**Kick-off: sealed four-axis SCARA robot**

Integrators of packing and assembly lines want a SCARA robot that can stand in a hosed-down cell. They buy from our catalogue and bolt the robot down themselves. We expect 400 a year.

**Work**
- Reach 850 mm, vertical stroke 410 mm, payload 15 kg. Sweep at least 270° at the shoulder.
- Press parts home with 590 N, briefly, anywhere in reach.
- Turn a load of 0.4 kg m² through half a turn in 0.5 s.
- Pick and place 2 kg over 25/300/25 mm and back in 0.5 s, repeating within 0.02 mm.

**Surroundings**
- IP65, air up to 40 °C. Nothing may hang outside the arm where it could snag or hold dirt.
- There is no room for a control cabinet. The base, with its connectors but without cables, must fit 460 x 250 mm on the table. Nothing may rise above 1,250 mm.
- At most 60 kg, so that two people with a hoist can place it.
- The robot's state must be visible from every side.

**Connections**
- 230 V single phase, at most 1,500 W. The customer also supplies 24 V for the logic, a fieldbus and a two-channel stop circuit.
- Tools fit an ISO 9409-1-50-4-M6 flange.
- Four air lines at 6 bar and twelve signal wires must run from the base to a point near the tool.

**Money and means**
Works cost should stay below €9,000. We are a small-series machine builder: no single tool may cost more than €15,000, and two fitters assemble each robot with hand tools and a bench.

---

**What 850 mm does to the joints**

Pressing is the hard static case. 590 N at full reach tips the shoulder with 590 x 0.85 = 501 N m. In swinging, 15 kg at 0.85 m is 10.8 kg m² before I count the arm.

I split the reach into 475 mm and 375 mm. Two equal links of 425 mm would fold closer to the base, but the elbow would then take 590 x 0.425 = 251 N m, and an affordable size 25 reducer allows 258. With 375 mm it takes 221 N m.

Both arm joints get a strain wave reducer, 50 to 1, whose own crossed roller bearing carries the arm. Planetary gears are cheaper, but one arcminute of play is 0.25 mm at the tool, against 0.02 mm asked. The shoulder's size 32 allows 580 N m of tilt.

At 450°/s the shoulder motor turns at 75 x 50 = 3,750 rpm, within its 4,000. The elbow's 720°/s needs 6,000 of 6,500 rpm. The reducers set the torque limits of 216 and 98 N m. Before losses and the rotors' own inertia that takes 4.3 and 2.0 N m. The planned peaks of 8.6 and 6.2 A give 6.2 and 2.8, and the motors can reach 12 and 6.7.

Nothing may hang outside, so the lines cross both joints on their axes. That calls for hollow reducers and frameless motors. A fixed steel tube lines each spinning bore with 1 mm to spare all round. The elbow's tube is the tighter, 24 mm inside, and the bundle of six cables and wires and four air tubes is 22.6 mm across. The harness twists over 540 mm at the shoulder. Cable rated for 360° a metre allows 194° there, and the joint turns 152° either way.

At 155° a steel dog meets a polyurethane buffer. Neither arm joint has a holding brake: the axes are vertical, so nothing sags.

**One shaft that lifts and turns, and stays dry**

A linear guide with a separate turning spindle would put more weight at the end of the arm. I use a hollow 25 mm ball screw spline instead, with one nut to lift and one to turn. It is 695 mm long: 410 of stroke, 169 over the nuts, 36 for two stop collars with buffers, 40 inside the end fittings, and 40 to spare.

Here the cost aim decides. Both nuts are driven by the same catalogue 400 W servo motor with brake, through toothed belts, and not by more frameless drives.

- Lift: 25 to 36 teeth and a 25 mm lead. 590 N needs 590 x 0.025 / 2π = 2.35 N m at the nut, or 1.63 N m at the motor before losses. It is rated at 1.27 and peaks at 3.8, so this is a short press and no steady hold.
- Turn: 10.7 to 1. A single belt from 18 teeth would need a wheel of 192 teeth, 306 mm across, in a link 194 mm wide. So there are two belts and a countershaft. The 30 N m limit turns 0.4 kg m² at 75 rad/s², which makes half a turn in 0.41 s.

A wiper can't seal on a shaft with screw and spline tracks, so two polyurethane bellows cover it, one below the link and one above. Their moving ends ride on thin ball bearings; otherwise each turn of the tool would wring them. One bellows gives up the air that the other takes, so I let it pass through the link by six notches round the lower nut. A membrane plug under the inner link lets the whole body breathe.

**Shells for 400 a year**

A base milled from solid would start as an 84 kg block (373 x 222 x 377 mm). Die-casting tools for shells this size would break the €15,000 limit. So base, both links, cover and rear chassis are sand cast in A356 and milled only at their seats. That asks for draft, blended corners and openings for the cores.

The inner link is a closed tube with 7 mm walls, about 114 x 70 mm at mid-length. Pressing gives 590 x 0.6 = 354 N m there. A square-cornered section of that size has 51 cm³, so the stress is about 7 MPa, and somewhat more with the real rounded corners. Stiffness matters, not strength.

The outer frame alone would be an open tray, which twists easily. The 10 mm plate that carries the screw nut therefore runs back as a deck on two cast cheeks and closes the section. It also keeps cables off the belts.

Round parts are turned, mostly from aluminium, C45 or stainless bar. Panels are laser-cut stainless sheet and need no tools.

**Electronics without a cabinet or a fan**

Rectified 230 V gives a 325 V bus. Four power modules are screwed to the inside of the finned rear casting, which is both door and heat sink. A fan that draws air through the base would need openings, so there is none. Each stop channel has its own relay, and each takes away one pole of the mains and the gate supply. If power fails, the arm motors are shorted through resistors and brake themselves. A diffusing ring under the shoulder, lit by LEDs, is to show the state all round.

**Building and opening it**

The fitters build each arm drive on the bench, lower the shoulder's into the base from above and bolt the inner link to it through the hub's opening. The elbow drive goes into the outer frame, which is bolted on from below. Belts go on from the lowest to the highest, each while its loop is still open above, and the bridge comes last. Then follow harness, quill, cover and bellows.

For service the rear chassis comes out with its plugs in, because the cables behind it hang in loops. The tool panel must be unplugged before the cover is lifted. After a belt or motor change the zeros are taught again.

**Against the brief**

- Reach, 850 mm: met. Stroke, 410 mm: met, but the collar buffers just touch at both ends, so there is no overtravel. Before release the collars must move apart, as far as the folded bellows allow.
- Payload, 15 kg: met. With the quill, by my estimate 3 kg, it weighs 177 N, against 390 N rated lift.
- Shoulder sweep: met, 304°.
- Pressing 590 N: met, 501 of 580 N m at the shoulder and 221 of 258 at the elbow. Hoisting a load with the same force adds the arm's weight to that moment, so the controller holds the lift back at full reach.
- Half turn in 0.5 s: met, 0.41 s for the load alone. In 0.5 s the 30 N m turns 0.6 kg m², so 0.2 is left for quill and drive.
- Cycle and repeatability: to be tested, with the drives' power capped. Top speeds are for light loads. With 15 kg and a square elbow I expect about 275°/s at the shoulder. A 147 N side load on the lowered tool should bend the quill alone by about 1.9 mm. The cycle must first be worked out with the arm's inertia and the quill's swing; if it takes too long, the quill must be stiffer.
- IP65: to be tested, and only with the cable hood on the connector frame. Without it water can reach the mains inlet, so we deliver the robot with a hood fitted, which adds to the cost. It is milled from aluminium, lies on foam and is held by four M5 screws. The table leaves it 460 - 410 = 50 mm, and with its six glands it stands out 44 mm. The installer draws his cables through the glands before he fits their plugs, and a gland without a cable keeps its blanking plug.
- 40 °C without a fan: to be tested, once the drives' losses are set against what fins and shells can shed. If that is too little, the fins must grow.
- Nothing outside the arm: missed. The robot's own lines run inside, but the user's leads from the tool panel to the tool hang free, and the bellows' pleats need rinsing. I would ask the buyer whether leads through the hollow quill, looped above it to follow the lift, and pleats rinsed with the cell will do. Still to be checked are the leads' fit in the quill's 14 mm ends and the loop's height under 1,250 mm. No cabinet: met.
- Base: met, 454 x 222 mm with the hood and its glands. Height: met, 1,128 mm with the quill up.
- Mass: met, 52.5 kg.
- State visible all round: the ring is, but its lamp has one colour. Flash codes that tell the states apart are still to be fixed in the controller.
- 230 V, 24 V, fieldbus and two-channel stop: met, by a C14 inlet, a 24 V inlet, three RJ45 sockets and a 44-pin socket. At most 1,500 W: met, by a limit in the controller. The mains side is built for 10 A, which could pass that while the arm speeds up. The bus is laid out for 6 A, and 325 x 6 is 1,950 W, so the controller caps the four drives at 1,400 W together, or 4.3 A from the bus. The rectifier loses about 9 W more and the amplifiers' 15 V supply takes 2 W, which makes 1,411 W. The shoulder's full torque at full speed would alone be 216 x 7.85 = 1,696 W, so the cap may lengthen the cycle.
- Tool flange, four air lines and twelve wires: met, with four M6 on a 50 mm circle, and with 10 bar fittings and a 12-pin socket at most 165 mm from the quill.
- Works cost and tool limit: not costed; both need quotes before release.
- Two fitters with hand tools and a bench: planned so, but still to be tried on the first robot.

One risk remains. At 450°/s the payload alone carries ½ x 10.8 x 7.85² = 333 J, and a stop buffer takes 10 J. A runaway ruins its buffer, which can be replaced, and may damage the reducer. The robot belongs behind a fence. Even there its stops must hold: buffers, dogs and seats have to be worked out for arm, rotor and payload at full speed and proved in a crash test. That may take up to 304 - 270 = 34° of sweep; if it isn't enough, the top speed must come down too. Neither stops for full speed nor leads through the quill are in the model that follows, and it can't be released before both are settled.

design.py (build123d, millimetres) builds the pieces and their assembly, and ends with product, the parts list, where each made piece names the folder of its shop programs. Its other words: bodies: what moves as one, the first standing still; joins: how the copies of a body hold; joints: a tree, each at 0 in the pose drawn; stops: copies that meet at the end of a range; couples: gears, screws, belts and cables; springs: their two ends; cables: drawn only; order: each copy with the way it comes from, and how far; show: about six seconds of the product at work; stands: false if it is held, hung or bolted down; mounted: what a wall, door or bench holds; bends: pressed aside as the other moves; yearly: how many are made in a year; spec: the ratings, loads, sizes and flows of such a product; drives: what moves each axis; tools: tool points with their payload; unit: two parts of one bought reducer or screw. Part 1 of 4:

FILE: design.py
"""Four-axis sealed SCARA robot: 850 mm reach, 410 mm stroke, 15 kg, amplifiers in the base.

Heights (names that end in _Z) are above the table. Base, links and cover each have their own
joint axis as z, with x along the link; turned pieces have z along their axis.
"""
import functools
import math
from bisect import bisect
from itertools import accumulate
from types import SimpleNamespace as Sizes

from build123d import *


# ---------------------------------------------------------------- axes
INNER_L, OUTER_L = 475, 375  # shoulder to elbow, elbow to quill
FINS_TOWARD, AHEAD = -90, 180  # the base's x points to its fins, and the arm's zero away from them
SHOULDER_POSE, ELBOW_POSE = 16.3, 90.6
ARM_SWING, ARM_STOP, ROLL_SWING = 152, 155, 360  # either way: software limit, hard stop, quill
STROKE, STROKE_LEFT = 410, 75  # the quill can still go down by STROKE_LEFT

# ---------------------------------------------------------------- shapes that several pieces use
UP = (Align.CENTER, Align.CENTER, Align.MIN)
DOWN = (Align.CENTER, Align.CENTER, Align.MAX)
LEAD_IN = 0.5
PITCH = {2.5: 0.45, 3: 0.5, 4: 0.7, 5: 0.8, 6: 1, 8: 1.25, 10: 1, 16: 1, 20: 1}  # fine from M10
CLEAR = {2.5: 2.9, 3: 3.4, 4: 4.5, 5: 5.5, 6: 6.6, 8: 9}
SUNK = {3: 6.5, 4: 8, 5: 10}  # counterbores for socket heads


def polar(r, angle):
    return r * math.cos(math.radians(angle)), r * math.sin(math.radians(angle))


def circle(d, count, start=0):
    """Points on a bolt circle."""
    return [polar(d / 2, start + 360 * k / count) for k in range(count)]


def pair(*points):
    """Each point and its twin on the other side of the x axis."""
    return [(x, side * y) for x, y in points for side in (1, -1)]


def twins(*points):
    """Each point and its twin on the other side of the y axis."""
    return [(side * x, y) for x, y in points for side in (1, -1)]


def flipped(points):
    """The same points, seen from the other side."""
    return [(x, -y) for x, y in points]


def level(z, x=0, y=0):
    """A face that looks up."""
    return Plane((x, y, z), x_dir=(1, 0, 0), z_dir=(0, 0, 1))


def under(z, x=0, y=0):
    """A face that looks down."""
    return Plane((x, y, z), x_dir=(1, 0, 0), z_dir=(0, 0, -1))


def back(x):
    """A face that looks toward the fins; its own axes are y and z."""
    return Plane.YZ.offset(x)


def inward(x):
    """A face that looks into the base; its own axes are -y and z."""
    return Plane((x, 0, 0), x_dir=(0, -1, 0), z_dir=(-1, 0, 0))


def outline(corners, plane=Plane.XY):
    """A face through corners (x, y), or (x, y, radius) where one is rounded."""
    edges, ends = [], []
    for before, here, after in zip(corners[-1:] + corners[:-1], corners, corners[1:] + corners[:1]):
        at = Vector(here[:2])
        if len(here) == 2 or not here[2]:
            ends.append((at, None, at))
            continue
        a, b = (Vector(before[:2]) - at).normalized(), (Vector(after[:2]) - at).normalized()
        half = math.radians(a.get_angle(b)) / 2
        run = here[2] / math.tan(half)
        ends.append((at + a * run, at + (a + b).normalized() * (here[2] / math.sin(half) - here[2]), at + b * run))
    for (start, mid, end), following in zip(ends, ends[1:] + ends[:1]):
        if mid is not None:
            edges.append(Edge.make_three_point_arc(start, mid, end))
        if (following[0] - end).length > 1e-6:
            edges.append(Edge.make_line(end, following[0]))
    return plane * Face(Wire(edges))


def oblong(x0, x1, y0, y1, r=0):
    return [(x0, y0, r), (x1, y0, r), (x1, y1, r), (x0, y1, r)]


def mirrored(half):
    """A whole outline from its half on the +x side."""
    return half + [(-x, *rest) for x, *rest in reversed(half) if x]


def sided(half):
    """A whole outline from its half on the +y side."""
    return half + [(x, -y, *rest) for x, y, *rest in reversed(half) if y]


def spun(profile, x=0, seam=0):
    """A solid of revolution from corners (r, z) about the upright axis at x."""
    return Pos(x, 0, 0) * Rot(0, 0, seam) * Solid.revolve(outline(profile, Plane.XZ), 360, Axis.Z)


def prism(corners, plane, height):
    return Solid.extrude(outline(corners, plane), plane.z_dir * height)


def tapered(*layers):
    """A ruled solid through (corners, plane) layers."""
    return Solid.make_loft([outline(*layer).outer_wire() for layer in layers], ruled=True)


def sleeve(bore, d, z0, z1):
    return [(bore / 2, z0), (d / 2, z0), (d / 2, z1), (bore / 2, z1)]


def oval(plane, behind, ahead, half, full_behind, full_ahead, draft=0):
    """A smooth closed section, symmetric about the plane's x axis, from which it has draft; full: 2 an ellipse, 6 nearly square."""
    fine = []
    for k in range(401):
        c, s = math.cos(k * math.pi / 400), abs(math.sin(k * math.pi / 400)) * (0 < k < 400)
        reach, full = (ahead, full_ahead) if c > 0 else (-behind, full_behind)
        y = half * s ** (2 / full)
        fine.append(Vector((reach - math.copysign(draft * y, reach)) * abs(c) ** (2 / full), y))
    run = [0, *accumulate((b - a).length for a, b in zip(fine, fine[1:]))]
    spots = [(bisect(run, s := run[-1] * k / 20) - 1, s) for k in range(1, 20)]
    side = [fine[i] + (fine[i + 1] - fine[i]) * ((s - run[i]) / (run[i + 1] - run[i])) for i, s in spots]
    points = [fine[0], *side, fine[-1], *(Vector(p.X, -p.Y) for p in reversed(side))]
    return plane * Wire([Edge.make_spline(points, periodic=True, parameters=list(range(len(points) + 1)))])


def even(rows, count, sizes=3):
    """Rows at even steps, on curves that pass through the given ones and never overshoot them."""
    steps = [math.hypot(b[0] - a[0], min(max(abs(v - u) for u, v in zip(a[1:sizes + 1], b[1:sizes + 1])), 20)) for a, b in zip(rows, rows[1:])]
    rates = [[(v - u) / h for u, v in zip(a, b)] for a, b, h in zip(rows, rows[1:], steps)]
    slopes = [rates[0], *([2 * p * q / (p + q) if p * q > 0 else 0 for p, q in zip(a, b)] for a, b in zip(rates, rates[1:])), rates[-1]]
    out = []
    for i in range(count):
        s, k = i * sum(steps) / (count - 1), 0
        while k < len(steps) - 1 and s > steps[k]:
            s, k = s - steps[k], k + 1
        t, h = s / steps[k], steps[k]
        out.append([(1 + 2 * t) * (1 - t) ** 2 * a + t * (1 - t) ** 2 * h * p + t * t * (3 - 2 * t) * b + t * t * (t - 1) * h * q
                    for a, b, p, q in zip(rows[k], rows[k + 1], slopes[k], slopes[k + 1])])
    return out


def column(rows, count, x=0):
    """A smooth upright body through rows (z, front, back, half width, fullness at the front and at the back)."""
    return Solid.make_loft([oval(level(z, x), *rest) for z, *rest in even(rows, count)])


def beam(rows, count):
    """A smooth body along x through rows (x, bottom, top, half width, fullness below and above)."""
    return Solid.make_loft([oval(Plane((x, 0, (z0 + z1) / 2), x_dir=(0, 0, 1), z_dir=(1, 0, 0)), (z1 - z0) / 2, (z1 - z0) / 2, *rest, draft=0.02)
                            for x, z0, z1, *rest in even(rows, count)])


def bored(plane, points, d, depth):
    """Cuts flat-bottomed or through holes into the part being built, from a face inward."""
    with Locations(*(plane * Pos(*p) for p in points)):
        Cylinder(d / 2, depth, align=DOWN, mode=Mode.SUBTRACT)


def edges_within(builder, *spans):
    """The edges that lie wholly between two values of x, of y and of z."""
    return builder.edges().filter_by(lambda e: all(min(span) < v < max(span) for t in (0, 0.5, 1) for span, v in zip(spans, e @ t)))


def pilot_depth(m, depth):
    """How deep a blind thread's core hole is drilled."""
    return round(depth + 2 * PITCH[m], 1)


def tapped(plane, points, m, depth, through=False):
    """Cuts threads of that depth; a blind one has its core hole beyond."""
    bored(plane, points, m, depth)
    if not through:
        bored(plane, points, m - PITCH[m], pilot_depth(m, depth))


def threads(plane, points, m, depth, male=False):
    """The threads of a bought unit, from a face inward, for its entry in product."""
    return [{"male": male, "d": m, "pitch": PITCH[m], "from": tuple(plane.from_local_coords((*p, 0))), "to": tuple(plane.from_local_coords((*p, -depth)))} for p in points]


# ---------------------------------------------------------------- outer shapes
BACK_X = 186  # the base's rear face
NECK_Z, NECK_R = 377, 91.5
FOOT_T, FOOT_HALF, FOOT_GAP = 27, 111, 79
FOOT_FRONT, FOOT_REAR, FRONT_R, REAR_R = -110, 200, 16, 21  # middles and radii of the rounded corners
BASE_ROWS = [(-6, 131, 230, 111, 2.6, 9), (24, 131, 230, 111, 2.6, 9), (48, 127, 230, 111, 2.6, 9), (120, 127, 230, 111, 2.6, 9), (207, 136, 230, 111, 2.6, 9),
             (285, 144, 230, 111, 2.6, 9), (316, 147, 230, 111, 2.6, 8), (329, 145, 228, 110, 2.6, 6), (340, 136, 224, 106, 2.5, 4), (348, 124, 220, 102, 2.4, 2.9),
             (355, 109, 212, 98, 2.2, 2.2), (361, 99, 190, 95, 2, 1.9), (364, 96, 142, 94, 2, 1.9), (368, 93.5, 104, 92.5, 2, 2), (374, 92, 93, 91.8, 2, 2), (386, 91, 91, 91, 2, 2)]
SHIELD_X = -60  # the raised panel on the front
SHIELD_ROWS = [(95, 55, 30, 66, 3.2, 2), (130, 69, 30, 77, 3.2, 2), (207, 84, 30, 81, 3.2, 2), (262, 92, 30, 83, 3.2, 2), (283, 89, 30, 81, 3.2, 2), (302, 74, 30, 70, 3.2, 2)]
FLANK_HALF = 97  # floor of the recess in each flank
FLANK_FLOOR = [(240, 304), (48, 244, 20), (83, 43, 12), (240, 43)]
FLANK_MOUTH = [(240, 307), (21, 259, 26), (43, 29, 16), (240, 29)]
FLANK_BLEND, SHIELD_BLEND, FOOT_BLEND = 6, 4, 10


def flank_recess(side, grow=0):
    """The hollow in one flank; with grow, the bulge that it makes inside."""
    shift = lambda corners: [(x - grow * 0.5, z + grow * (1 if z > 100 else -1), *r) for x, z, *r in corners]
    at = lambda y: Plane((0, side * (y - grow), 0), x_dir=(1, 0, 0), z_dir=(0, -1, 0))
    return tapered((shift(FLANK_FLOOR), at(FLANK_HALF)), (shift(FLANK_MOUTH), at(FOOT_HALF + 2)))


@functools.cache
def base_skin():
    """The base's outside, with stock at the foot, the neck and the back."""
    with BuildPart() as skin:
        add(column(BASE_ROWS, 44))
        add(column(SHIELD_ROWS, 14, SHIELD_X))
        for side in (1, -1):
            add(flank_recess(side), mode=Mode.SUBTRACT)
            add(prism([(BACK_X - 10, side * (FOOT_HALF + 1)), (BACK_X + 6, side * (FLANK_HALF - 6.5)), (260, side * (FLANK_HALF - 6.5)), (260, side * (FOOT_HALF + 1))], level(FOOT_T - 3), NECK_Z), mode=Mode.SUBTRACT)
        add(prism(oblong(BACK_X + 5, 300, -150, 150), level(-20), 450), mode=Mode.SUBTRACT)
        front, rear = FOOT_FRONT - FRONT_R, FOOT_REAR + REAR_R
        draft = prism(mirrored([(FOOT_HALF + 1, -6), (FOOT_HALF + 1, FOOT_T - 0.3), (0, FOOT_T + 1.9)]), back(front - 5), -front)
        add(prism(sided([(front - 3, 0), (front, FOOT_HALF, FRONT_R), (-10, FOOT_HALF - 1)]), level(-5), FOOT_T + 10) & draft)
        for side in (1, -1):
            add(prism([(130, side * (FOOT_HALF - 1.5)), (rear, side * FOOT_HALF, REAR_R), (rear, side * FOOT_GAP, 2), (BACK_X - 20, side * FOOT_GAP)], level(-5), FOOT_T + 5))
        for side in (1, -1):
            fillet(edges_within(skin, (0, BACK_X + 2), (side * (FLANK_HALF - 0.1), side * (FLANK_HALF + 0.1)), (FOOT_T, NECK_Z)), FLANK_BLEND)
            fillet(edges_within(skin, (0, BACK_X - 8), (side * (FOOT_HALF - 2), side * (FOOT_HALF + 1)), (FOOT_T + 2, NECK_Z)), FLANK_BLEND)
        fillet(edges_within(skin, (-200, SHIELD_X), (-FOOT_HALF, FOOT_HALF), (2 * FOOT_T, NECK_Z)), SHIELD_BLEND)
        fillet(edges_within(skin, (-200, 0), (-FOOT_HALF, FOOT_HALF), (FOOT_T - 1, FOOT_T + 2)).filter_by(GeomType.BSPLINE), FOOT_BLEND)
    return skin.part


HUB_Z, HUB_TOP_Z, ELBOW_Z, ELBOW_R = 390, 501, 510, 70
HUB_PROFILE = [(0, HUB_Z), (91, HUB_Z), (95.5, 460, 380), (90.5, HUB_TOP_Z, 4), (0, HUB_TOP_Z)]
BOWL_PROFILE = [(0, 427), (52, 431, 32), (65.5, 472, 150), (ELBOW_R, ELBOW_Z), (0, ELBOW_Z)]
ARM_ROWS = [(30, 408, 491, 74, 3.6, 4.5), (80, 411, 491, 68, 3.6, 4.5), (140, 414, 489, 62, 3.4, 4.2), (250, 418, 488, 57, 3, 3.6), (350, 421, 488, 55, 2.8, 3.1), (395, 423, 489, 56, 2.8, 2.8),
            (420, 424, 497, 58, 2.8, 2.6), (450, 425, 504, 59, 2.8, 2.6), (478, 426, 504, 57, 2.8, 2.6), (500, 436, 500, 46, 2.6, 2.6)]
ARM_BLEND, BOWL_BLEND = 14, 15


@functools.cache
def inner_skin():
    with BuildPart() as skin:
        add(spun(HUB_PROFILE, seam=180))
        add(beam(ARM_ROWS, 26))
        fillet([e for e in skin.edges().filter_by(GeomType.BSPLINE) if e.bounding_box().max.X < 100], ARM_BLEND)
        add(spun(BOWL_PROFILE, INNER_L))
        fillet([e for e in skin.edges().filter_by(GeomType.BSPLINE) if e.bounding_box().min.X > INNER_L - 75], BOWL_BLEND)
    return skin.part


FRAME_Z, BELLY_Z, SEAM_Z, SEAM_STOCK = 511, 526, 573.3, 4.5
NOSE_R, TAIL_R, CHIN_R = 66, 97, 48.5
TAIL_BLEND, NOSE_BLEND = 14, 10


@functools.cache
def frame_body(wall=0, top=SEAM_Z):
    """The outer link's frame up to top; with wall, the room in it."""
    rise, lean = top - SEAM_Z, 0.275
    floor = BELLY_Z + wall if wall else FRAME_Z
    nose = [(0, floor), (CHIN_R + lean * (floor - FRAME_Z) - wall, floor), (NOSE_R - wall + lean * rise, top), (0, top)]
    tail = [(0, FRAME_Z), (ELBOW_R, FRAME_Z), (76, 532, 40), (96, 560, 25), (TAIL_R + 0.07 * rise, top), (0, top)]
    if wall:
        tail = [(0, floor), (69, floor, 3), (96 - wall, 563, 20), (TAIL_R - wall + 0.07 * rise, top), (0, top)]
    across = lambda x, half, slope, r: (mirrored([(half - wall - slope * (SEAM_Z - BELLY_Z - wall), BELLY_Z + wall, r - wall), (half - wall + slope * rise, top)]), back(x))
    with BuildPart() as body:
        add(spun(tail, seam=180))
        add(tapered(across(8, TAIL_R - 1.2, 0.56, 22), across(OUTER_L + 5, NOSE_R - 0.8, 0.29, 13)))
        add(spun(nose, OUTER_L))
    return body.part


@functools.cache
def frame_skin():
    """The frame's outside with its blends, and with stock on the seam."""
    with BuildPart() as skin:
        add(frame_body(0, SEAM_Z + SEAM_STOCK))
        fillet([e for e in skin.edges().filter_by(GeomType.BSPLINE) if e.bounding_box().max.X < TAIL_R], TAIL_BLEND)
        fillet([e for e in skin.edges().filter_by(GeomType.BSPLINE) if e.bounding_box().min.X > OUTER_L - NOSE_R], NOSE_BLEND)
    return skin.part


RIM_Z, ROOF_Z, ROOF_X, SLOPE = 575.3, 775, 142, 22.5  # the cover's top falls by SLOPE from ROOF_X toward the quill
FALL = math.tan(math.radians(SLOPE))
# creases of the cover: radius and height at the elbow, radius and height at the quill
CREASES = [(TAIL_R + 0.3, RIM_Z - 3, NOSE_R + 0.3, RIM_Z - 3), (95.5, 612, 64.5, 590), (91, 642, 62, 605), (84, 674, 58.5, 620), (76, 685, 56.5, 627),
           (57, 752, 50, 642), (53, 761, 47, 648), (32, ROOF_Z + FALL * ROOF_X, 27, ROOF_Z - FALL * (OUTER_L - ROOF_X))]
PANEL_STEP, SPINE_HALF = 0.8, 45  # each side has a shallow sunk panel
QUILL_NECK_D, DECK_Z, COLLAR_Z = 56, 646, 666


def crease(tail_r, tail_z, nose_r, nose_z):
    """A closed line round the cover: two arcs and their tangents, in a plane that falls toward the quill."""
    lean = math.degrees(math.asin((tail_r - nose_r) / OUTER_L))
    lift = lambda x, y: Vector(x, y, tail_z + (nose_z - tail_z) * x / OUTER_L)

    def bow(x, r, start, sweep):
        turns = [start + sweep * k / 12 for k in range(13)]
        ways = [lift(*polar(r * math.radians(sweep) / 12, t + 90)) - lift(0, 0) for t in (turns[0], turns[-1])]
        return Edge.make_spline([lift(x + polar(r, t)[0], polar(r, t)[1]) for t in turns], ways, parameters=list(range(13)), scale=False)

    nose, tail = bow(OUTER_L, nose_r, lean - 90, 180 - 2 * lean), bow(0, tail_r, 90 - lean, 180 + 2 * lean)
    return Wire([nose, Edge.make_line(nose @ 1, tail @ 0), tail, Edge.make_line(tail @ 1, nose @ 0)])


def cover_body(wall=0):
    """The cover's faceted body; with wall, what lies that far inside it."""
    rows = [(a - wall * 1.08, b - wall * (0.3 if k < 7 else 1.08), c - wall * 1.08, d - wall * (0.3 if k < 5 else 0.6 if k < 7 else 1.08)) for k, (a, b, c, d) in enumerate(CREASES)]
    scoop = [(0, DECK_Z - wall), (45 + wall * 0.6, DECK_Z - wall, 12 + wall), (62 + wall, ROOF_Z), (0, ROOF_Z)]
    with BuildPart() as body:
        add(Solid.make_loft([crease(*row) for row in rows], ruled=True))
        split(bisect_by=level(ROOF_Z - wall), keep=Keep.BOTTOM)
        if wall != PANEL_STEP:
            add(spun(scoop, OUTER_L), mode=Mode.SUBTRACT)
    return body.part


@functools.cache
def cover_skin():
    with BuildPart() as panels:
        for side in (1, -1):
            add(prism([(-120, side * SPINE_HALF), (OUTER_L + 10, side * (SPINE_HALF - 6)), (OUTER_L + 80, side * (SPINE_HALF - 14)), (OUTER_L + 80, side * 120), (-120, side * 120)], level(RIM_Z), 250))
        tail_z, nose_z = CREASES[1][1] + 1, CREASES[1][3] + 1
        split(bisect_by=Plane((0, 0, tail_z), z_dir=(tail_z - nose_z, 0, OUTER_L)), keep=Keep.TOP)
        add(cover_body(PANEL_STEP), mode=Mode.SUBTRACT)
    with BuildPart() as skin:
        add(cover_body())
        add(panels.part, mode=Mode.SUBTRACT)
        add(spun([(0, DECK_Z - 3), (33, DECK_Z - 3), (33, DECK_Z + 0.5), (QUILL_NECK_D / 2 + 2, DECK_Z + 6), (QUILL_NECK_D / 2 + 1.6, COLLAR_Z + 2), (0, COLLAR_Z + 2)], OUTER_L))
    return skin.part


# ---------------------------------------------------------------- shoulder and elbow drives
# z = 0 is the reducer's seat, with the output above and the motor below; the elbow's drive hangs upside down
SHOULDER = Sizes(name="Shoulder", seat_z=355, flange=147, flange_t=11, pcd=132, m=5, body=115, depth=32.5, out_z=25, length=65.5, bore=36, shaft=44, out_d=97, out_pcd=72,
                 in_d=54, in_pcd=45, in_m=4, stator=115, stack=25, coil=6.5, gap_d=87, rotor_bore=72, rim=2.8, slots=24, poles=28,
                 journal=60, bearing=78, width=10, housing=122, foot_t=8, web=6, cup=54, tube=34, tube_l=165, lead_r=50, post_pcd=108, pin=(6, 40), pin_z=-18, sensor_way=26)
ELBOW = Sizes(name="Elbow", seat_z=545, flange=115, flange_t=9, pcd=102, m=4, body=90, depth=27.5, out_z=21, length=55.5, bore=29, shaft=35, out_d=76, out_pcd=57,
              in_d=42, in_pcd=35.5, in_m=3, stator=85, stack=23, coil=5.5, gap_d=63, rotor_bore=51, rim=2.2, slots=18, poles=20,
              journal=50, bearing=65, width=7, housing=94, foot_t=6, web=5, cup=43, tube=27, tube_l=148, lead_r=38, post_pcd=82, pin=(4, 20), pin_z=-5, sensor_way=-26)
GEAR_RATIO, GEAR_SCREWS, ROTOR_SCREWS, PILOT = 50, 12, 6, 2.5
AIR_GAP, TUBE_WALL, LEAD_D, SENSOR_D, PLATE_GAP, PLATE_T, CODE_T = 0.6, 1.5, 7, 3.5, 15, 4, 6
BUSH_D, BUSH_T, BUSH_BORE, LEAD_BUSH_D = 30, 6, 24, 9
THERMISTOR = 3, 2.5  # its cap is bonded to the end of a coil, and insulates it from the winding
# Two dowels clock the motor housing, the reducer and the casting, and a third the output ring and the link. Two sunk screws hold housing and reducer together until the drive is built in.
# The dowels are pressed into the reducer's own holes. Its pilots centre it and its screws carry the torque, so every other piece gives the dowels room for the scatter of those holes.
OUTPUT_PIN, PIN_GRIP, PIN_PLAY, HOUSING_PIN_PLAY, BETWEEN_SCREWS = (4, 10), 0.02, 0.1, 0.2, 180 / GEAR_SCREWS
for j in (SHOULDER, ELBOW):
    j.in_z = j.out_z + 1 - j.length  # the wave generator's end
    j.stack_z = j.in_z - 5 - j.stack
    j.sensor_z = j.stack_z - j.coil - THERMISTOR[1]
    j.floor_z = j.stack_z - j.coil - 3
    j.bearing_z = j.floor_z - 1 - j.width
    j.end_z = j.bearing_z - 4
    j.code_z, j.code_d = j.end_z - 2 - CODE_T, j.bearing - 2
    j.plate_z = j.end_z - PLATE_GAP
    j.reader = pair((j.code_d / 2 + 6.5, 9))
    j.posts = circle(j.post_pcd, 4, 45)
    j.lead, j.sensor = [(0, j.lead_r)], [polar(j.lead_r, j.sensor_way)]  # the motor's cable, and its thermistor's
    j.pins, j.out_pin = pair(polar(j.pcd / 2, BETWEEN_SCREWS)), [polar(j.out_pcd / 2, BETWEEN_SCREWS)]
    j.keepers, j.keeper_z = circle(j.pcd, 2, 90 + BETWEEN_SCREWS), j.flange_t - j.in_m - 0.5
# harness: diameter and place in the bundle
HARNESS = {"elbow motor": (6, *polar(6.5, 180)), "lift motor": (6, *polar(6.5, 270)), "roll motor": (6, *polar(6.5, 0)), "link bus": (6, *polar(6.5, 90)), "user": (5, 0, 0), "earth": (2.2, *polar(10.2, 202)),
           **{f"air {k + 1}": (4, *polar(8.8, 45 + 90 * k)) for k in range(4)}}


def reducer_case(j):
    with BuildPart() as case:
        r = j.body / 2
        add(spun([(j.shaft / 2 + 0.4, -j.depth), (r - 0.8, -j.depth), (r, 0.8 - j.depth), (r, 0), (j.flange / 2, 0), (j.flange / 2, j.flange_t), (r, j.flange_t), (r, j.out_z - 3.8),
                  (r - 0.8, j.out_z - 3), (j.out_d / 2 + 0.1, j.out_z - 3), (j.out_d / 2 + 0.1, 2), (j.shaft / 2 + 0.4, 2)]))
        bored(level(j.flange_t), circle(j.pcd, GEAR_SCREWS), CLEAR[j.m], j.flange_t)
        bored(level(j.flange_t), j.pins, j.pin[0] - PIN_GRIP, j.flange_t)
        bored(level(j.flange_t), j.keepers, SUNK[j.in_m], j.flange_t - j.keeper_z)
        bored(level(j.flange_t), j.keepers, CLEAR[j.in_m], j.flange_t)
    return case.part


def reducer_output(j):
    with BuildPart() as disc:
        add(spun([(j.shaft / 2 + 0.1, 2.1), (j.out_d / 2, 2.1), (j.out_d / 2, j.out_z - LEAD_IN), (j.out_d / 2 - LEAD_IN, j.out_z), (j.shaft / 2 + 0.1, j.out_z)]))
        bored(level(j.out_z), circle(j.out_pcd, GEAR_SCREWS), j.m, 2 * j.m)
        bored(level(j.out_z), j.out_pin, OUTPUT_PIN[0], OUTPUT_PIN[1] / 2)
    return disc.part


def reducer_input(j):
    with BuildPart() as shaft:
        add(spun([(j.bore / 2, j.in_z), (j.in_d / 2 - LEAD_IN, j.in_z), (j.in_d / 2, j.in_z + LEAD_IN), (j.in_d / 2, -j.depth - 0.4), (j.shaft / 2, -j.depth - 0.4),
                  (j.shaft / 2, j.out_z + 1), (j.bore / 2, j.out_z + 1)]))
        bored(under(j.in_z), circle(j.in_pcd, ROTOR_SCREWS), j.in_m, 2 + j.in_m)
    return shaft.part


def motor_stator(j):
    with BuildPart() as stack:
        add(spun(sleeve(j.gap_d, j.stator, j.stack_z, j.stack_z + j.stack)))
        with Locations((0, 0, j.stack_z)), PolarLocations(j.gap_d / 2, j.slots):
            Box(2.4, 1.2, j.stack, align=UP, mode=Mode.SUBTRACT)  # slot mouths
    return stack.part


def motor_windings(j):
    inner, outer = j.gap_d / 2 + 1.3, j.stator / 2 - j.rim
    with BuildPart() as coils:
        for z, way in ((j.stack_z, -1), (j.stack_z + j.stack, 1)):
            add(spun([(inner, z), (outer, z), (outer, z + way * (j.coil - 2)), (outer - 2, z + way * j.coil), (inner + 2, z + way * j.coil), (inner, z + way * (j.coil - 2))]))
    return coils.part


def motor_rotor(j):
    with BuildPart() as rotor:
        add(spun(sleeve(j.rotor_bore, j.gap_d - 2 * AIR_GAP, j.stack_z - 2, j.stack_z + j.stack + 2)))
        with Locations((0, 0, j.stack_z - 2)), PolarLocations(j.gap_d / 2 - AIR_GAP, j.poles):
            Box(5, 0.6, j.stack + 4, align=UP, mode=Mode.SUBTRACT)  # between the magnets
    return rotor.part


def housing_profile(j):
    """A cup: the reducer's pilot, the stator's seat (0.06 of glue) and the bearing's seat (H7, bonded) lie on one axis."""
    r, out, seat, race = j.body / 2 + 0.015, j.housing / 2 - 0.02, j.stator / 2 + 0.03, j.bearing / 2 + 0.015
    step = [(r, -j.depth - 1), (seat + LEAD_IN, -j.depth - 1), (seat, -j.depth - 1 - LEAD_IN)] if j.body > j.stator else []
    r = max(r, seat)
    return [(r + LEAD_IN, 0), (r, -LEAD_IN), *step, (seat, j.stack_z), (seat - j.rim + 1, j.stack_z), (seat - j.rim + 1, j.floor_z), (race + LEAD_IN, j.floor_z), (race, j.floor_z - LEAD_IN),
            (race, j.bearing_z), (race - 2.5, j.bearing_z), (race - 2.5, j.end_z), (out - 1, j.end_z), (out, j.end_z + 1), (out, -j.foot_t),
            (j.flange / 2 - LEAD_IN, -j.foot_t), (j.flange / 2, LEAD_IN - j.foot_t), (j.flange / 2, 0)]


def motor_housing(j):
    with BuildPart() as cup:
        add(spun(housing_profile(j)))
        bored(level(0), circle(j.pcd, GEAR_SCREWS), CLEAR[j.m], j.foot_t)
        bored(level(0), j.pins, j.pin[0] + HOUSING_PIN_PLAY, j.foot_t)
        tapped(level(0), j.keepers, j.in_m, j.foot_t, through=True)
        bored(level(j.floor_z), j.lead, LEAD_D, j.floor_z - j.end_z)
        bored(level(j.floor_z), j.sensor, SENSOR_D, j.floor_z - j.end_z)
        tapped(under(j.end_z), j.posts, 4, 7.2)
        tapped(under(j.end_z), j.reader, 3, 6)
    return cup.part


def make_shoulder_housing():
    return motor_housing(SHOULDER)


def make_elbow_housing():
    return motor_housing(ELBOW)


def rotor_shaft_profile(j):
    """The reducer places the shaft; the bearing is bonded where it then stands, 0.5 short of the shoulder."""
    top, seat, pilot, race, code = j.in_z + 3, j.rotor_bore / 2 - 0.02, j.in_d / 2 + 0.01, j.journal / 2 - 0.02, j.journal / 2 - 1.02
    collar = [(seat + 2, j.stack_z - 2), (seat + 2, j.stack_z - 5), (race + 2, j.stack_z - 5)] if j.rotor_bore > j.journal + 4 else [(race + 2, j.stack_z - 2)]
    return [(pilot + LEAD_IN, top), (pilot, top - LEAD_IN), (pilot, j.in_z), (j.bore / 2, j.in_z), (j.bore / 2, j.in_z - j.web), (j.cup / 2, j.in_z - j.web), (j.cup / 2, j.code_z - 1),
            (code - LEAD_IN, j.code_z - 1), (code, j.code_z - 1 + LEAD_IN), (code, j.code_z + CODE_T), (race - 0.3, j.code_z + CODE_T), (race, j.code_z + CODE_T + 0.3),
            (race, j.bearing_z + j.width + 0.5), (race + 2, j.bearing_z + j.width + 0.5), *reversed(collar), (seat, j.stack_z - 2), (seat, top - LEAD_IN), (seat - LEAD_IN, top)]


def rotor_shaft(j):
    with BuildPart() as shaft:
        add(spun(rotor_shaft_profile(j)))
        bored(level(j.in_z), circle(j.in_pcd, ROTOR_SCREWS), CLEAR[j.in_m], j.web)
    return shaft.part


def make_shoulder_rotor_shaft():
    return rotor_shaft(SHOULDER)


def make_elbow_rotor_shaft():
    return rotor_shaft(ELBOW)


def tube_plate_profile(j):
    """The cable tube is bonded into the hub on one side; the harness grommet sits in the other."""
    seat, lip, hub, rim = j.tube / 2 + 0.05, BUSH_BORE / 2 + 0.5, max(j.tube, BUSH_D) / 2 + 3, j.housing / 2
    return [(seat + LEAD_IN, 0), (seat, -LEAD_IN), (seat, -9), (lip, -9), (lip, -11), (BUSH_D / 2, -11), (BUSH_D / 2, -11 - BUSH_T + LEAD_IN), (BUSH_D / 2 + LEAD_IN, -11 - BUSH_T),
            (hub, -11 - BUSH_T), (hub, -PLATE_T), (rim - LEAD_IN, -PLATE_T), (rim, LEAD_IN - PLATE_T), (rim, 0)]


def tube_plate(j):
    with BuildPart() as plate:
        add(spun(tube_plate_profile(j)))
        bored(level(0), j.posts, CLEAR[4], PLATE_T)
        bored(level(0), j.lead, LEAD_BUSH_D, PLATE_T)
    return plate.part


def make_shoulder_tube_plate():
    return tube_plate(SHOULDER)


def make_elbow_tube_plate():
    return tube_plate(ELBOW)


def cable_tube_profile(j):
    """Square ends keep it clear of the spinning bore, and flared mouths spare the cables."""
    out, bore = j.tube / 2, j.tube / 2 - TUBE_WALL
    end = [(bore, 0.7), (bore + 0.7, 0), (out - 0.3, 0), (out, 0.3)]
    return end + [(r, j.tube_l - z) for r, z in reversed(end)]


def cable_tube(j):
    with BuildPart() as tube:
        add(spun(cable_tube_profile(j)))
    return tube.part


def make_shoulder_cable_tube():
    return cable_tube(SHOULDER)


def make_elbow_cable_tube():
    return cable_tube(ELBOW)


def harness_grommet():
    """Grips each line at the top of the elbow's tube. Its holes are slit to the rim, so that it goes on after the harness is threaded; the slits are drawn shut"""
    with BuildPart() as grommet:
        Cylinder(BUSH_D / 2 + 0.3, BUSH_T, align=DOWN)
        for d, x, y in HARNESS.values():
            bored(level(0), [(x, y)], d, BUSH_T)
    return grommet.part


def guide_bush():
    """The harness turns freely in it at the foot of the shoulder's tube."""
    bore, r = BUSH_BORE / 2, BUSH_D / 2 + 0.05
    return spun([(bore, 0, 1), (r, 0), (r, -BUSH_T), (r + 2, -BUSH_T), (r + 2, -BUSH_T - 2), (bore, -BUSH_T - 2, 3)])


def lead_bush():
    """Lines the tube plate's hole for the motor cable."""
    bore, r = 3.2, LEAD_BUSH_D / 2 + 0.1
    return spun([(bore, 0), (r, 0), (r, -PLATE_T), (r + 1.5, -PLATE_T), (r + 1.5, -PLATE_T - 1.5), (bore, -PLATE_T - 1.5)])


def code_ring(j):
    return spun(sleeve(j.journal - 2, j.code_d, j.code_z, j.code_z + CODE_T))


def code_reader(j):
    with BuildPart() as reader:
        add(prism(oblong(j.code_d / 2 + 0.3, j.code_d / 2 + 11, -13, 13, 2), level(j.end_z - 9), 9))
        bored(level(j.end_z), j.reader, CLEAR[3], 9)
        bored(under(j.end_z - 9), j.reader, 6, 2)
    return reader.part


# ---------------------------------------------------------------- standard parts
HEAD_D = {2.5: 4.5, 3: 5.5, 4: 7, 5: 8.5, 6: 10, 8: 13}
KEY = {2.5: 2, 3: 2.5, 4: 3, 5: 4, 6: 5, 8: 6}


def hex_socket(z, across, depth):
    add(Solid.extrude(level(z) * Face(Wire.make_polygon([polar(across / math.sqrt(3), 60 * k) for k in range(6)])), (0, 0, -depth)), mode=Mode.SUBTRACT)


def hexagon(across, z0, z1):
    return prism([polar(across / math.sqrt(3), 60 * k) for k in range(6)], level(z0), z1 - z0)


@functools.cache
def screw(name):
    """A screw by its standard's name; the face that bears lies on z = 0."""
    standard, size = name.split(" M")
    m, length = map(float, size.split("x"))
    tip = [(0, -length), (m * 0.38, -length), (m / 2, m * 0.12 - length)]
    head, top, key, deep = {
        "ISO4762": ([(m / 2, 0), (HEAD_D[m] / 2, 0), (HEAD_D[m] / 2, m * 0.9), (HEAD_D[m] / 2 - m * 0.1, m)], m, KEY[m], m * 0.55),
        "ISO7380": ([(m / 2, 0), (m * (0.95 if m < 6 else 0.875), 0), (m * (0.95 if m < 6 else 0.875), m * 0.08), (m * 0.7, m * 0.37), (m * 0.4, m * 0.55)], m * 0.55, KEY[m] * 0.8, m * 0.35),
        "ISO10642": ([(m / 2, -m * 0.62), (m * 1.12, 0)], 0, KEY[m] * 0.8, m * 0.44),
        "ISO4026": ([(m / 2, 0)], 0, m / 2, m * 0.48)}[standard]
    with BuildPart() as bolt:
        add(spun([*tip, *head, (0, top)]))
        hex_socket(top, key, deep)
    return bolt.part


@functools.cache
def ring(bore, d, height):
    """A washer, shim or sleeve standing on z = 0."""
    return spun(sleeve(bore, d, 0, height))


@functools.cache
def dowel(d, length):
    return spun([(0, 0), (d * 0.4, 0), (d / 2, d * 0.1), (d / 2, length - d * 0.1), (d * 0.4, length), (0, length)])


@functools.cache
def standoff(m, length, stud=6):
    """A hexagon spacer with a stud below and a thread above."""
    with BuildPart() as post:
        add(hexagon(HEAD_D[m], 0, length))
        Cylinder(m / 2, stud, align=DOWN)
        bored(level(length), [(0, 0)], m, min(2 * m + 1, length - 1))
    return post.part


def inner_ring(bore, d, width):
    return ring(bore, round(bore + 0.32 * (d - bore), 1), width)


@functools.cache
def outer_ring(bore, d, width):
    """With the balls and both seals, which lie 0.3 below the faces."""
    r, lip = round(bore + 0.32 * (d - bore), 1) / 2 + 0.03, (d - 0.3 * (d - bore)) / 2
    return spun([(r, 0.3), (lip, 0.3), (lip, 0), (d / 2, 0), (d / 2, width), (lip, width), (lip, width - 0.3), (r, width - 0.3)])


def lip_seal(bore, d, width):
    """The air side lies on z = 0; the rubber case is 0.5 larger than its seat, and the lip 0.8 smaller than its track."""
    r, out = bore / 2, d / 2 + 0.25
    return spun([(r + 1.5, 0), (out, 0), (out, width), (out - 1.5, width), (out - 1.5, 1.5), (r + 2.5, 1.5), (r + 2, width * 0.8), (r - 0.4, width * 0.6), (r + 1, width * 0.4)])


def o_ring(bore, cord):
    return Solid.make_torus((bore + cord) / 2, cord / 2)


@functools.cache
def circlip(groove, d, t):
    with BuildPart() as clip:
        add(ring(groove, d, t))
        with Locations((0, -d / 2, 0)):
            Box(0.15 * groove, d / 2, t, align=UP, mode=Mode.SUBTRACT)
    return clip.part


# ---------------------------------------------------------------- quill, belts and their motors
QUILL_D, QUILL_BORE, LEAD, QUILL_Z, QUILL_TOP_Z = 25, 18, 25, 92, 787
SPLINE_BALL, SPLINE_TRACKS = 3, circle(QUILL_D + 1, 3, 90)
NUT = Sizes(seat=56, flange=72, flange_t=6, pcd=64, ring_l=19, pilot=43.5, nose=15, pulley_pcd=35, screw_l=55, spline_l=67, tail=37)
SPLINE_Z, BRIDGE_Z, BRIDGE_T = 538, 615, 10  # the faces that the two nuts are screwed to
BELT_PITCH, BELT_BACK, BELT_TOOTH = 5, 1.2, [(0.57, 2.52), (1.38, 1.71), (1.52, 0.57)]  # HTD 5M; the round tooth is drawn in facets
GROOVE = Sizes(depth=2.16, root=1.53, tip=0.48, flank=6)  # HTD 5M: depth, the two radii, and the flanks' angle


def pitch_r(teeth):
    return teeth * BELT_PITCH / math.pi / 2


def tip_r(teeth):
    return round(pitch_r(teeth) - 0.57, 2)


def belt_drive(small, large, teeth, width, z):
    """An endless belt on two pulleys: their distance, and the angle at which each has a groove."""
    r1, r2, c = pitch_r(small), pitch_r(large), teeth * BELT_PITCH / 3
    for _ in range(30):
        a = math.asin((r1 - r2) / c)
        c = (teeth * BELT_PITCH - r1 * (math.pi + 2 * a) - r2 * (math.pi - 2 * a)) / (2 * math.cos(a))
    run = c * math.cos(a)
    return Sizes(small=small, large=large, teeth=teeth, width=width, z=z, c=c, a=a, run=run, small_turn=math.degrees(math.pi / 2 - a + BELT_PITCH / 2 / r1) % (360 / small),
                 large_turn=math.degrees(math.pi / 2 - a - (BELT_PITCH / 2 - run) / r2) % (360 / large))


LIFT_BELT, ROLL_BELT, FIRST_BELT = belt_drive(25, 36, 118, 15, 595), belt_drive(20, 64, 96, 25, 568.5), belt_drive(18, 60, 102, 15, 544)
IDLER_X = OUTER_L - ROLL_BELT.c
LIFT_MOTOR_X, ROLL_MOTOR_X = OUTER_L - LIFT_BELT.c, IDLER_X - FIRST_BELT.c


def belt(b):
    r1, r2 = pitch_r(b.small), pitch_r(b.large)

    def along(s, h):
        if s < b.run:
            return (r1 + h) * math.sin(b.a) + s * math.cos(b.a), (r1 + h) * math.cos(b.a) - s * math.sin(b.a)
        s -= b.run
        if s < r2 * (math.pi - 2 * b.a):
            t = math.pi / 2 - b.a - s / r2
            return b.c + (r2 + h) * math.cos(t), (r2 + h) * math.sin(t)
        s -= r2 * (math.pi - 2 * b.a)
        if s < b.run:
            return b.c + (r2 + h) * math.sin(b.a) - s * math.cos(b.a), -(r2 + h) * math.cos(b.a) - s * math.sin(b.a)
        return polar(r1 + h, math.degrees(b.a - math.pi / 2 - (s - b.run) / r1))

    tooth = [(-u, h) for u, h in reversed(BELT_TOOTH)] + BELT_TOOTH
    inside = Wire.make_polygon([along((k + 0.5) * BELT_PITCH + u, -h) for k in range(b.teeth) for u, h in tooth])
    (x1, y1), (x2, y2) = along(0, BELT_BACK), along(b.run, BELT_BACK)
    outside = Wire([Edge.make_line((x1, y1), (x2, y2)), Edge.make_three_point_arc((x2, y2), (b.c + r2 + BELT_BACK, 0), (x2, -y2)),
                    Edge.make_line((x2, -y2), (x1, -y1)), Edge.make_three_point_arc((x1, -y1), (-r1 - BELT_BACK, 0), (x1, y1))])
    with BuildPart() as loop:
        extrude(Face(outside, [inside]), amount=b.width / 2, both=True)
    return loop.part


def groove_places(teeth):
    """The middles of the grooves' root arcs; a tooth points along +x."""
    return circle(2 * (tip_r(teeth) - GROOVE.depth + GROOVE.root), teeth, 180 / teeth)


def groove_side(teeth, off=0):
    """One side of a groove on the x axis, or the line that runs so far off it: the root's middle, both ends of the flank, and the middle and end of the tip's arc."""
    g, tip = GROOVE, tip_r(teeth)
    root, along, across = Vector(tip - g.depth + g.root, 0), Vector(polar(1, g.flank)), Vector(polar(1, g.flank + 90))
    start = root + across * (g.root + g.tip)
    centre = start + along * (math.sqrt((tip - g.tip) ** 2 - start.dot(across) ** 2) - start.dot(along))
    ways = -across, (centre.normalized() - across).normalized(), centre.normalized()
    return [root - Vector(g.root - off, 0), root + across * (g.root - off), *(centre + way * (g.tip + off) for way in ways)]


def grooves(teeth, z0, z1):
    """Cuts the belt grooves into the part being built."""
    root, *left = groove_side(teeth)
    right, out = [Vector(p.X, -p.Y) for p in left], Vector(1, 0)
    edges = [Edge.make_three_point_arc(right[0], root, left[0]), Edge.make_line(left[3] + out, right[3] + out)]
    for side in (left, right):
        edges += [Edge.make_line(*side[:2]), Edge.make_three_point_arc(*side[1:]), Edge.make_line(side[3], side[3] + out)]
    groove = Solid.extrude(Face(Wire(edges)), (0, 0, z1 - z0))
    with Locations((0, 0, z0)), PolarLocations(0, teeth, 180 / teeth):
        add(groove, mode=Mode.SUBTRACT)


def quill():
    """The ball screw's helix is left off"""
    with BuildPart() as shaft:
        add(spun(sleeve(QUILL_BORE, QUILL_D, 0, QUILL_TOP_Z - QUILL_Z)))
        bored(level(QUILL_TOP_Z - QUILL_Z), SPLINE_TRACKS, SPLINE_BALL, QUILL_TOP_Z - QUILL_Z)
        for end in (under(0), level(QUILL_TOP_Z - QUILL_Z)):
            bored(end, [(0, 0)], END_M, END_L + 3)
    return shaft.part


@functools.cache
def nut_bearing():
    with BuildPart() as case:
        r = NUT.pilot / 2 + 0.05
        add(spun([(r, -NUT.ring_l), (NUT.seat / 2 - LEAD_IN, -NUT.ring_l), (NUT.seat / 2, LEAD_IN - NUT.ring_l), (NUT.seat / 2, 0), (NUT.flange / 2, 0), (NUT.flange / 2, NUT.flange_t), (r, NUT.flange_t)]))
        bored(level(NUT.flange_t), circle(NUT.pcd, 6), CLEAR[4], NUT.flange_t)
    return case.part


def quill_nut(length, tail, ribs):
    with BuildPart() as nut:
        r = QUILL_D / 2 + 0.03
        add(spun([(r, NUT.nose - length), (tail / 2, NUT.nose - length), (tail / 2, -NUT.ring_l - 1), (NUT.pilot / 2, -NUT.ring_l), (NUT.pilot / 2, NUT.nose - LEAD_IN), (NUT.pilot / 2 - LEAD_IN, NUT.nose), (r, NUT.nose)]))
        if ribs:
            with Locations(*((x, y, NUT.nose) for x, y in SPLINE_TRACKS)):  # the rows of balls in the spline tracks
                Cylinder(SPLINE_BALL / 2 - 0.03, length, align=DOWN)
        bored(level(NUT.nose), circle(NUT.pulley_pcd, 6), 4, 8)
    return nut.part


def nut_pulley_profile(teeth, z0, z1, hollow):
    """z = 0 lies on the nut's end; the rim runs from z0 to z1."""
    pilot, tip = NUT.pilot / 2 + 0.015, tip_r(teeth)
    hub = [(pilot + 4, -3), (pilot + 4, z0)] if z0 > -3 else []
    return [(QUILL_D / 2 + 1, 0), (pilot, 0), (pilot, min(z0, -3) + LEAD_IN), (pilot + LEAD_IN, min(z0, -3)), *hub, (tip, z0), (tip, z1),
            (hollow / 2, z1), (hollow / 2, PULLEY_WEB), (QUILL_D / 2 + 1, PULLEY_WEB)]


PULLEY_WEB = 6
ROLL_PULLEY, LIFT_PULLEY = (ROLL_BELT.large, 2, 29, 90), (LIFT_BELT.large, -4, 14, 44)


def nut_pulley(teeth, z0, z1, hollow):
    with BuildPart() as pulley:
        add(spun(nut_pulley_profile(teeth, z0, z1, hollow)))
        bored(level(PULLEY_WEB), circle(NUT.pulley_pcd, 6), CLEAR[4], PULLEY_WEB)
        grooves(teeth, z0, z1)
    return pulley.part


def make_roll_pulley():
    return nut_pulley(*ROLL_PULLEY)


def make_lift_pulley():
    return nut_pulley(*LIFT_PULLEY)


# The countershaft's pinion runs on two 6801 bearings on an eccentric axle; a 10 mm spanner turns that, above the bridge, to tension the roll belt. z = 0 is the boss under it.
IDLER_Z, ECCENTRIC, IDLER_BEARING = 546, 1, (12, 21, 5)
PINION_HUB, PINION_TEETH, PINION_L, IDLER_RACES = 25.2, (9, 36), 39, (2.5, 33.5)
AXLE_L, AXLE_FLATS, AXLE_FLATS_Z, AXLE_GROOVE = 88, 10, 80, (11.5, 38.55, 39.65)  # groove for a DIN 471 circlip
IDLER_SPACER = 12.2, 14.5, IDLER_RACES[1] - IDLER_RACES[0] - IDLER_BEARING[2]
AXLE_PROFILE = [(0, 0), (10, 0), (10, 1.2), (7.25, 1.2), (7.25, IDLER_RACES[0]), (5.99, IDLER_RACES[0]), (5.99, AXLE_L - LEAD_IN), (5.99 - LEAD_IN, AXLE_L), (0, AXLE_L)]
PINION_SEAT = IDLER_BEARING[1] / 2 - 0.005  # M7, a light press fit
PINION_PROFILE = [(9, 7.5), (PINION_SEAT, 7.5), (PINION_SEAT, 2.3), (10.8, 2), (11.6, 2), (PINION_HUB / 2, 3), (PINION_HUB / 2, PINION_TEETH[0]), (tip_r(ROLL_BELT.small), PINION_TEETH[0]),
                  (tip_r(ROLL_BELT.small), PINION_TEETH[1]), (PINION_HUB / 2 - 0.02, PINION_TEETH[1]), (PINION_HUB / 2 - 0.02, PINION_L - 0.3), (PINION_HUB / 2 - 0.3, PINION_L),
                  (10.8, PINION_L), (PINION_SEAT, PINION_L - 0.3), (PINION_SEAT, IDLER_RACES[1]), (9, IDLER_RACES[1])]
# The wheel's hub is the roll belt's lower flange. Outside it the face falls away, so that the belt's straight runs pass clear of the web and the teeth
WHEEL_Z, WHEEL_BORE, WHEEL_TOP, GUIDE_LAND = -11, 23, PINION_TEETH[0] - 1.5, 17
WHEEL_PROFILE = [(WHEEL_BORE / 2, 2), (41, 2), (41, WHEEL_Z), (tip_r(FIRST_BELT.large), WHEEL_Z), (tip_r(FIRST_BELT.large), WHEEL_TOP),
                 (GUIDE_LAND + 4, WHEEL_TOP), (GUIDE_LAND, PINION_TEETH[0]), (WHEEL_BORE / 2, PINION_TEETH[0])]
GUIDE_PROFILE = [(PINION_HUB / 2, 0.3), (PINION_HUB / 2 + 0.3, 0), (GUIDE_LAND, 0), (18.5, 0.6), (18.5, 2.5), (PINION_HUB / 2, 2.5)]
PINION_TURN, WHEEL_TURN = ROLL_BELT.small_turn - 180 / ROLL_BELT.small, FIRST_BELT.large_turn - 180 / FIRST_BELT.large


def hub_square(play=0, turn=0):
    """The four flats that drive the wheel. It is bonded on them, since a press fit would close the bearing seat inside."""
    return [(*polar((12 + play) * math.sqrt(2), 45 + 90 * k + turn), 10.6 + play) for k in range(4)]


WHEEL_SQUARE = hub_square(0.03, PINION_TURN - WHEEL_TURN)


def make_idler_axle():
    with BuildPart() as axle:
        add(spun(AXLE_PROFILE))
        add(spun(sleeve(AXLE_GROOVE[0], 14, *AXLE_GROOVE[1:])), mode=Mode.SUBTRACT)
        with Locations(*((side * (AXLE_FLATS / 2 + 2), 0, AXLE_FLATS_Z) for side in (1, -1))):
            Box(4, 14, AXLE_L, align=UP, mode=Mode.SUBTRACT)
        bored(under(0), [(0, -ECCENTRIC)], CLEAR[6], AXLE_L)
    return axle.part


def make_idler_pinion():
    with BuildPart() as pinion:
        add(spun(PINION_PROFILE))
        add(ring(0, PINION_HUB + 2, PINION_TEETH[0]) - prism(hub_square(), level(0), PINION_TEETH[0]), mode=Mode.SUBTRACT)
        grooves(ROLL_BELT.small, *PINION_TEETH)
    return pinion.part


def make_idler_wheel():
    with BuildPart() as wheel:
        add(spun(WHEEL_PROFILE))
        add(prism(WHEEL_SQUARE, level(0), PINION_TEETH[0]), mode=Mode.SUBTRACT)
        grooves(FIRST_BELT.large, WHEEL_Z, WHEEL_TOP)
    return wheel.part

def make_belt_guide():
    with BuildPart() as guide:
        add(spun(GUIDE_PROFILE))
    return guide.part


# 400 W servo motor, 60 mm flange: z = 0 is its face, and the shaft points down
SERVO = Sizes(side=60, pilot=50, pcd=70, flange_t=7, shaft=14, shaft_l=30, motor_l=68, brake_l=32, encoder_l=14, belt_z=-21)
SERVO_SCREWS = circle(SERVO.pcd, 4, 45)
MOTOR_PLATE_T, MOTOR_SLOT, MOTOR_FEET = 5, 5, pair((-17, 48), (17, 48))
MOTOR_PLATE = oblong(-31, 31, -57, 57, 6)
LIFT_FACE_Z, ROLL_FACE_Z = LIFT_BELT.z - SERVO.belt_z, FIRST_BELT.z - SERVO.belt_z


def servo_body(z0, z1):
    a, b = SERVO.side / 2, 19
    return prism([p for k in range(4) for p in (tuple(Vector(x, y).rotate(Axis.Z, 90 * k))[:2] for x, y in ((a, b), (b + 2, b), (b, b + 2), (b, a)))], level(z0), z1 - z0)


@functools.cache
def servo_motor():
    with BuildPart() as motor:
        add(prism(oblong(*[-SERVO.side / 2, SERVO.side / 2] * 2, 4), level(0), SERVO.flange_t))
        add(servo_body(SERVO.flange_t, SERVO.motor_l))
        Cylinder(SERVO.pilot / 2, 3, align=DOWN)
        with Locations((0, -SERVO.side / 2 - 5, SERVO.motor_l - 14)):
            Box(16, 10, 14)  # keyed power socket
        bored(level(SERVO.flange_t), SERVO_SCREWS, CLEAR[5], SERVO.flange_t)
        bored(under(-3), [(0, 0)], SERVO.shaft + 0.1, SERVO.motor_l + 3)
    return motor.part


@functools.cache
def servo_brake():
    with BuildPart() as brake:
        add(servo_body(SERVO.motor_l, SERVO.motor_l + SERVO.brake_l))
        with Locations((0, SERVO.side / 2 + 3, SERVO.motor_l + 10)):
            Box(10, 6, 8)  # keyed socket
        bored(under(SERVO.motor_l), [(0, 0)], SERVO.shaft + 0.1, SERVO.brake_l)
    return brake.part


@functools.cache
def servo_encoder():
    z = SERVO.motor_l + SERVO.brake_l
    with BuildPart() as cap:
        add(spun([(0, z), (25, z), (25, z + SERVO.encoder_l, 3), (0, z + SERVO.encoder_l)]))
        with Locations((0, 26, z + 6)):
            Box(12, 8, 8)  # keyed socket
    return cap.part


@functools.cache
def servo_shaft():
    with BuildPart() as shaft:
        add(spun([(0, -SERVO.shaft_l), (SERVO.shaft / 2 - LEAD_IN, -SERVO.shaft_l), (SERVO.shaft / 2, LEAD_IN - SERVO.shaft_l), (SERVO.shaft / 2, SERVO.motor_l + SERVO.brake_l - 0.1), (0, SERVO.motor_l + SERVO.brake_l - 0.1)]))
        with Locations((SERVO.shaft / 2 - 0.5, 0, -16)):
            Box(5, 5, 20)  # parallel key
    return shaft.part


SET_FACE = Plane((0, SERVO.shaft / 2 + 6, SERVO.belt_z + 13.5), z_dir=(0, 1, 0))  # a motor pulley's set screw


def motor_pulley(teeth):
    z, tip, hub = SERVO.belt_z, tip_r(teeth), SET_FACE.origin.Y
    with BuildPart() as pulley:
        add(spun([(SERVO.shaft / 2, z - 10), (tip + 2.5, z - 10), (tip + 2.5, z - 9), (tip, z - 9), (tip, z + 9), (tip + 2.5, z + 9), (tip + 2.5, z + 10), (hub, z + 10), (hub, z + 17), (SERVO.shaft / 2, z + 17)]))
        grooves(teeth, z - 9, z + 9)
        with Locations((SERVO.shaft / 2, 0, z)):
            Box(4.6, 5.02, 40, mode=Mode.SUBTRACT)
        bored(SET_FACE, [(0, 0)], 4, 8)
    return pulley.part


def make_motor_plate():
    with BuildPart() as plate:
        with BuildSketch():
            add(outline(MOTOR_PLATE))
            Circle(SERVO.pilot / 2 + 0.15, mode=Mode.SUBTRACT)
            with Locations(*MOTOR_FEET):
                SlotCenterToCenter(MOTOR_SLOT, CLEAR[5], mode=Mode.SUBTRACT)
        extrude(amount=MOTOR_PLATE_T)
        tapped(level(MOTOR_PLATE_T), SERVO_SCREWS, 5, MOTOR_PLATE_T, through=True)
    return plate.part


# The bridge carries the screw nut, the nose of the cover and the link board; its origin is on the quill. It is left bare, and so earths the cover.
# It runs back to the lift motor's plate as a deck: that closes the frame's section, and keeps the cables off the belts.
BRIDGE_FEET, DECK_FEET, BRIDGE_PINS, COVER_FRONT = pair((-89, 48), (-65, 48)), pair((-176, 54)), pair((-77, 48)), pair((0, 35))
AXLE_WAY, AXLE_WAY_D = [(IDLER_X - OUTER_L, 0)], 16
LINK_BOARD_X, LINK_BOARD, LINK_HOLES = -86, (66, 72), pair((-28, 31), (28, 31))
BRIDGE_POSTS = [(LINK_BOARD_X + x, y) for x, y in LINK_HOLES]
BRIDGE = sided([(44, 44, 42), (-44, 54, 10), (-184, 61, 6)])


def make_nut_bridge():
    with BuildPart() as bridge:
        add(prism(BRIDGE, level(0), BRIDGE_T))
        top = level(BRIDGE_T)
        bored(top, [(0, 0)], NUT.seat + 0.02, BRIDGE_T)
        bored(top, BRIDGE_FEET + DECK_FEET, CLEAR[5], BRIDGE_T)
        bored(top, AXLE_WAY, AXLE_WAY_D, BRIDGE_T)
        bored(top, BRIDGE_PINS, 4.02, BRIDGE_T)
        tapped(top, circle(NUT.pcd, 6) + COVER_FRONT, 4, BRIDGE_T, through=True)
        tapped(top, BRIDGE_POSTS, 3, BRIDGE_T, through=True)
    return bridge.part


# ---------------------------------------------------------------- the quill's ends and the bellows
# z = 0 is the quill's end. The tool flange's face is ISO 9409-1-50-4-M6.
FLANGE_D, FLANGE_Z, FLANGE_T, TOOL_PCD, TOOL_PILOT = 63, -12, 9.5, 50, 31.5
END_M, END_L, END_HEAD, END_HEX, HUB_L = 20, 20, 29, 14, 20
DRIVE_PIN, DRIVE_PIN_Z = (SPLINE_BALL, 16), 3.5  # three hardened pins in the spline's tracks key the flange to the quill
SWIVEL, SWIVEL_Z = (40, 52, 7), 0.5  # the bearing that keeps the bellows from turning
CLIP_GROOVE, CLIP_D, CLIP_T = 38.5, 43.1, 1.5  # a snap ring without lugs, which stays inside the bellows' folds
STOP_COLLAR, BUFFER_T = (42, 12), 6


def quill_hub(end, outside):
    r, race, groove = QUILL_D / 2 + 0.01, SWIVEL[0] / 2 - 0.015, SWIVEL_Z + SWIVEL[2]  # the bearing is bonded, which also seals its seat
    return [*end, (END_HEAD / 2 + 0.5, -3), (END_M / 2 + 0.25, -3), (END_M / 2 + 0.25, 0), (r, 0), (r, HUB_L - LEAD_IN), (r + LEAD_IN, HUB_L), (race - 1, HUB_L), (race, HUB_L - 1),
            (race, groove + CLIP_T + 0.1), (CLIP_GROOVE / 2, groove + CLIP_T + 0.1), (CLIP_GROOVE / 2, groove), (race, groove), (race, SWIVEL_Z), (SWIVEL[0] / 2 + 1.5, SWIVEL_Z), *outside]


FLANGE_PROFILE = quill_hub([(TOOL_PILOT / 2 + LEAD_IN, FLANGE_Z), (TOOL_PILOT / 2 + 0.01, FLANGE_Z + LEAD_IN), (TOOL_PILOT / 2 + 0.01, -6), (END_HEAD / 2 + 0.5, -6)],
                           [(SWIVEL[0] / 2 + 1.5, FLANGE_Z + FLANGE_T), (FLANGE_D / 2, FLANGE_Z + FLANGE_T), (FLANGE_D / 2, FLANGE_Z + 1), (FLANGE_D / 2 - 1, FLANGE_Z)])
# The cap's brim roofs the top bearing. Its skirt hangs outside a collar on the ring below, so that water runs off and none stands on the bearing
BRIM_D, BRIM_Z, BRIM_GROOVE, RING_COLLAR = 60, -2.3, (SWIVEL[0] + 3, 56, -4.5), (54, -3.8)
CAP_PROFILE = quill_hub([(END_HEAD / 2 + 0.5, -6)], [(SWIVEL[0] / 2 + 1.5, BRIM_Z), (BRIM_D / 2, BRIM_Z), (BRIM_D / 2, -5), (BRIM_D / 2 - 1, -6)])
TOOL_HOLES, TOOL_PIN = circle(TOOL_PCD, 4, 45), [(TOOL_PCD / 2, 0)]
END_SCREW_PROFILE = [(0, -6), (END_HEAD / 2 - LEAD_IN, -6), (END_HEAD / 2, -5.5), (END_HEAD / 2, -3), (END_M / 2 - 0.8, -3), (END_M / 2 - 0.8, -1), (END_M / 2, -1), (END_M / 2, END_L - 0.8), (END_M / 2 - 0.8, END_L), (0, END_L)]


def make_tool_flange():
    with BuildPart() as flange:
        add(spun(FLANGE_PROFILE, seam=180))
        tapped(under(FLANGE_Z), TOOL_HOLES, 6, FLANGE_T, through=True)
        bored(under(FLANGE_Z), TOOL_PIN, 6, FLANGE_T)
        bored(level(HUB_L), SPLINE_TRACKS, DRIVE_PIN[0], HUB_L - DRIVE_PIN_Z + 0.5)
    return flange.part


def make_quill_cap():
    with BuildPart() as cap:
        add(spun(CAP_PROFILE, seam=90))
        add(spun(sleeve(*BRIM_GROOVE, BRIM_Z), seam=90), mode=Mode.SUBTRACT)
    return cap.part


def make_hollow_screw():
    with BuildPart() as bolt:
        add(spun(END_SCREW_PROFILE))
        hex_socket(END_L, END_HEX, END_L + 6)
    return bolt.part


def stop_collar():
    with BuildPart() as collar:
        add(ring(QUILL_D, *STOP_COLLAR))
        with Locations((QUILL_D / 2, 0, 0)):
            Box(STOP_COLLAR[0], 1.5, STOP_COLLAR[1], align=(Align.MIN, Align.CENTER, Align.MIN), mode=Mode.SUBTRACT)
            Box(2, 1.5, STOP_COLLAR[1], align=UP, mode=Mode.SUBTRACT)
        bored(COLLAR_FACE.offset(14), [(0, 0)], 7.4, 14)
        bored(COLLAR_FACE, [(0, 0)], CLEAR[4], 4)
        bored(COLLAR_FACE, [(0, 0)], 4, 22)
    return collar.part


COLLAR_FACE = Plane((16.8, 4, STOP_COLLAR[1] / 2), z_dir=(0, 1, 0))
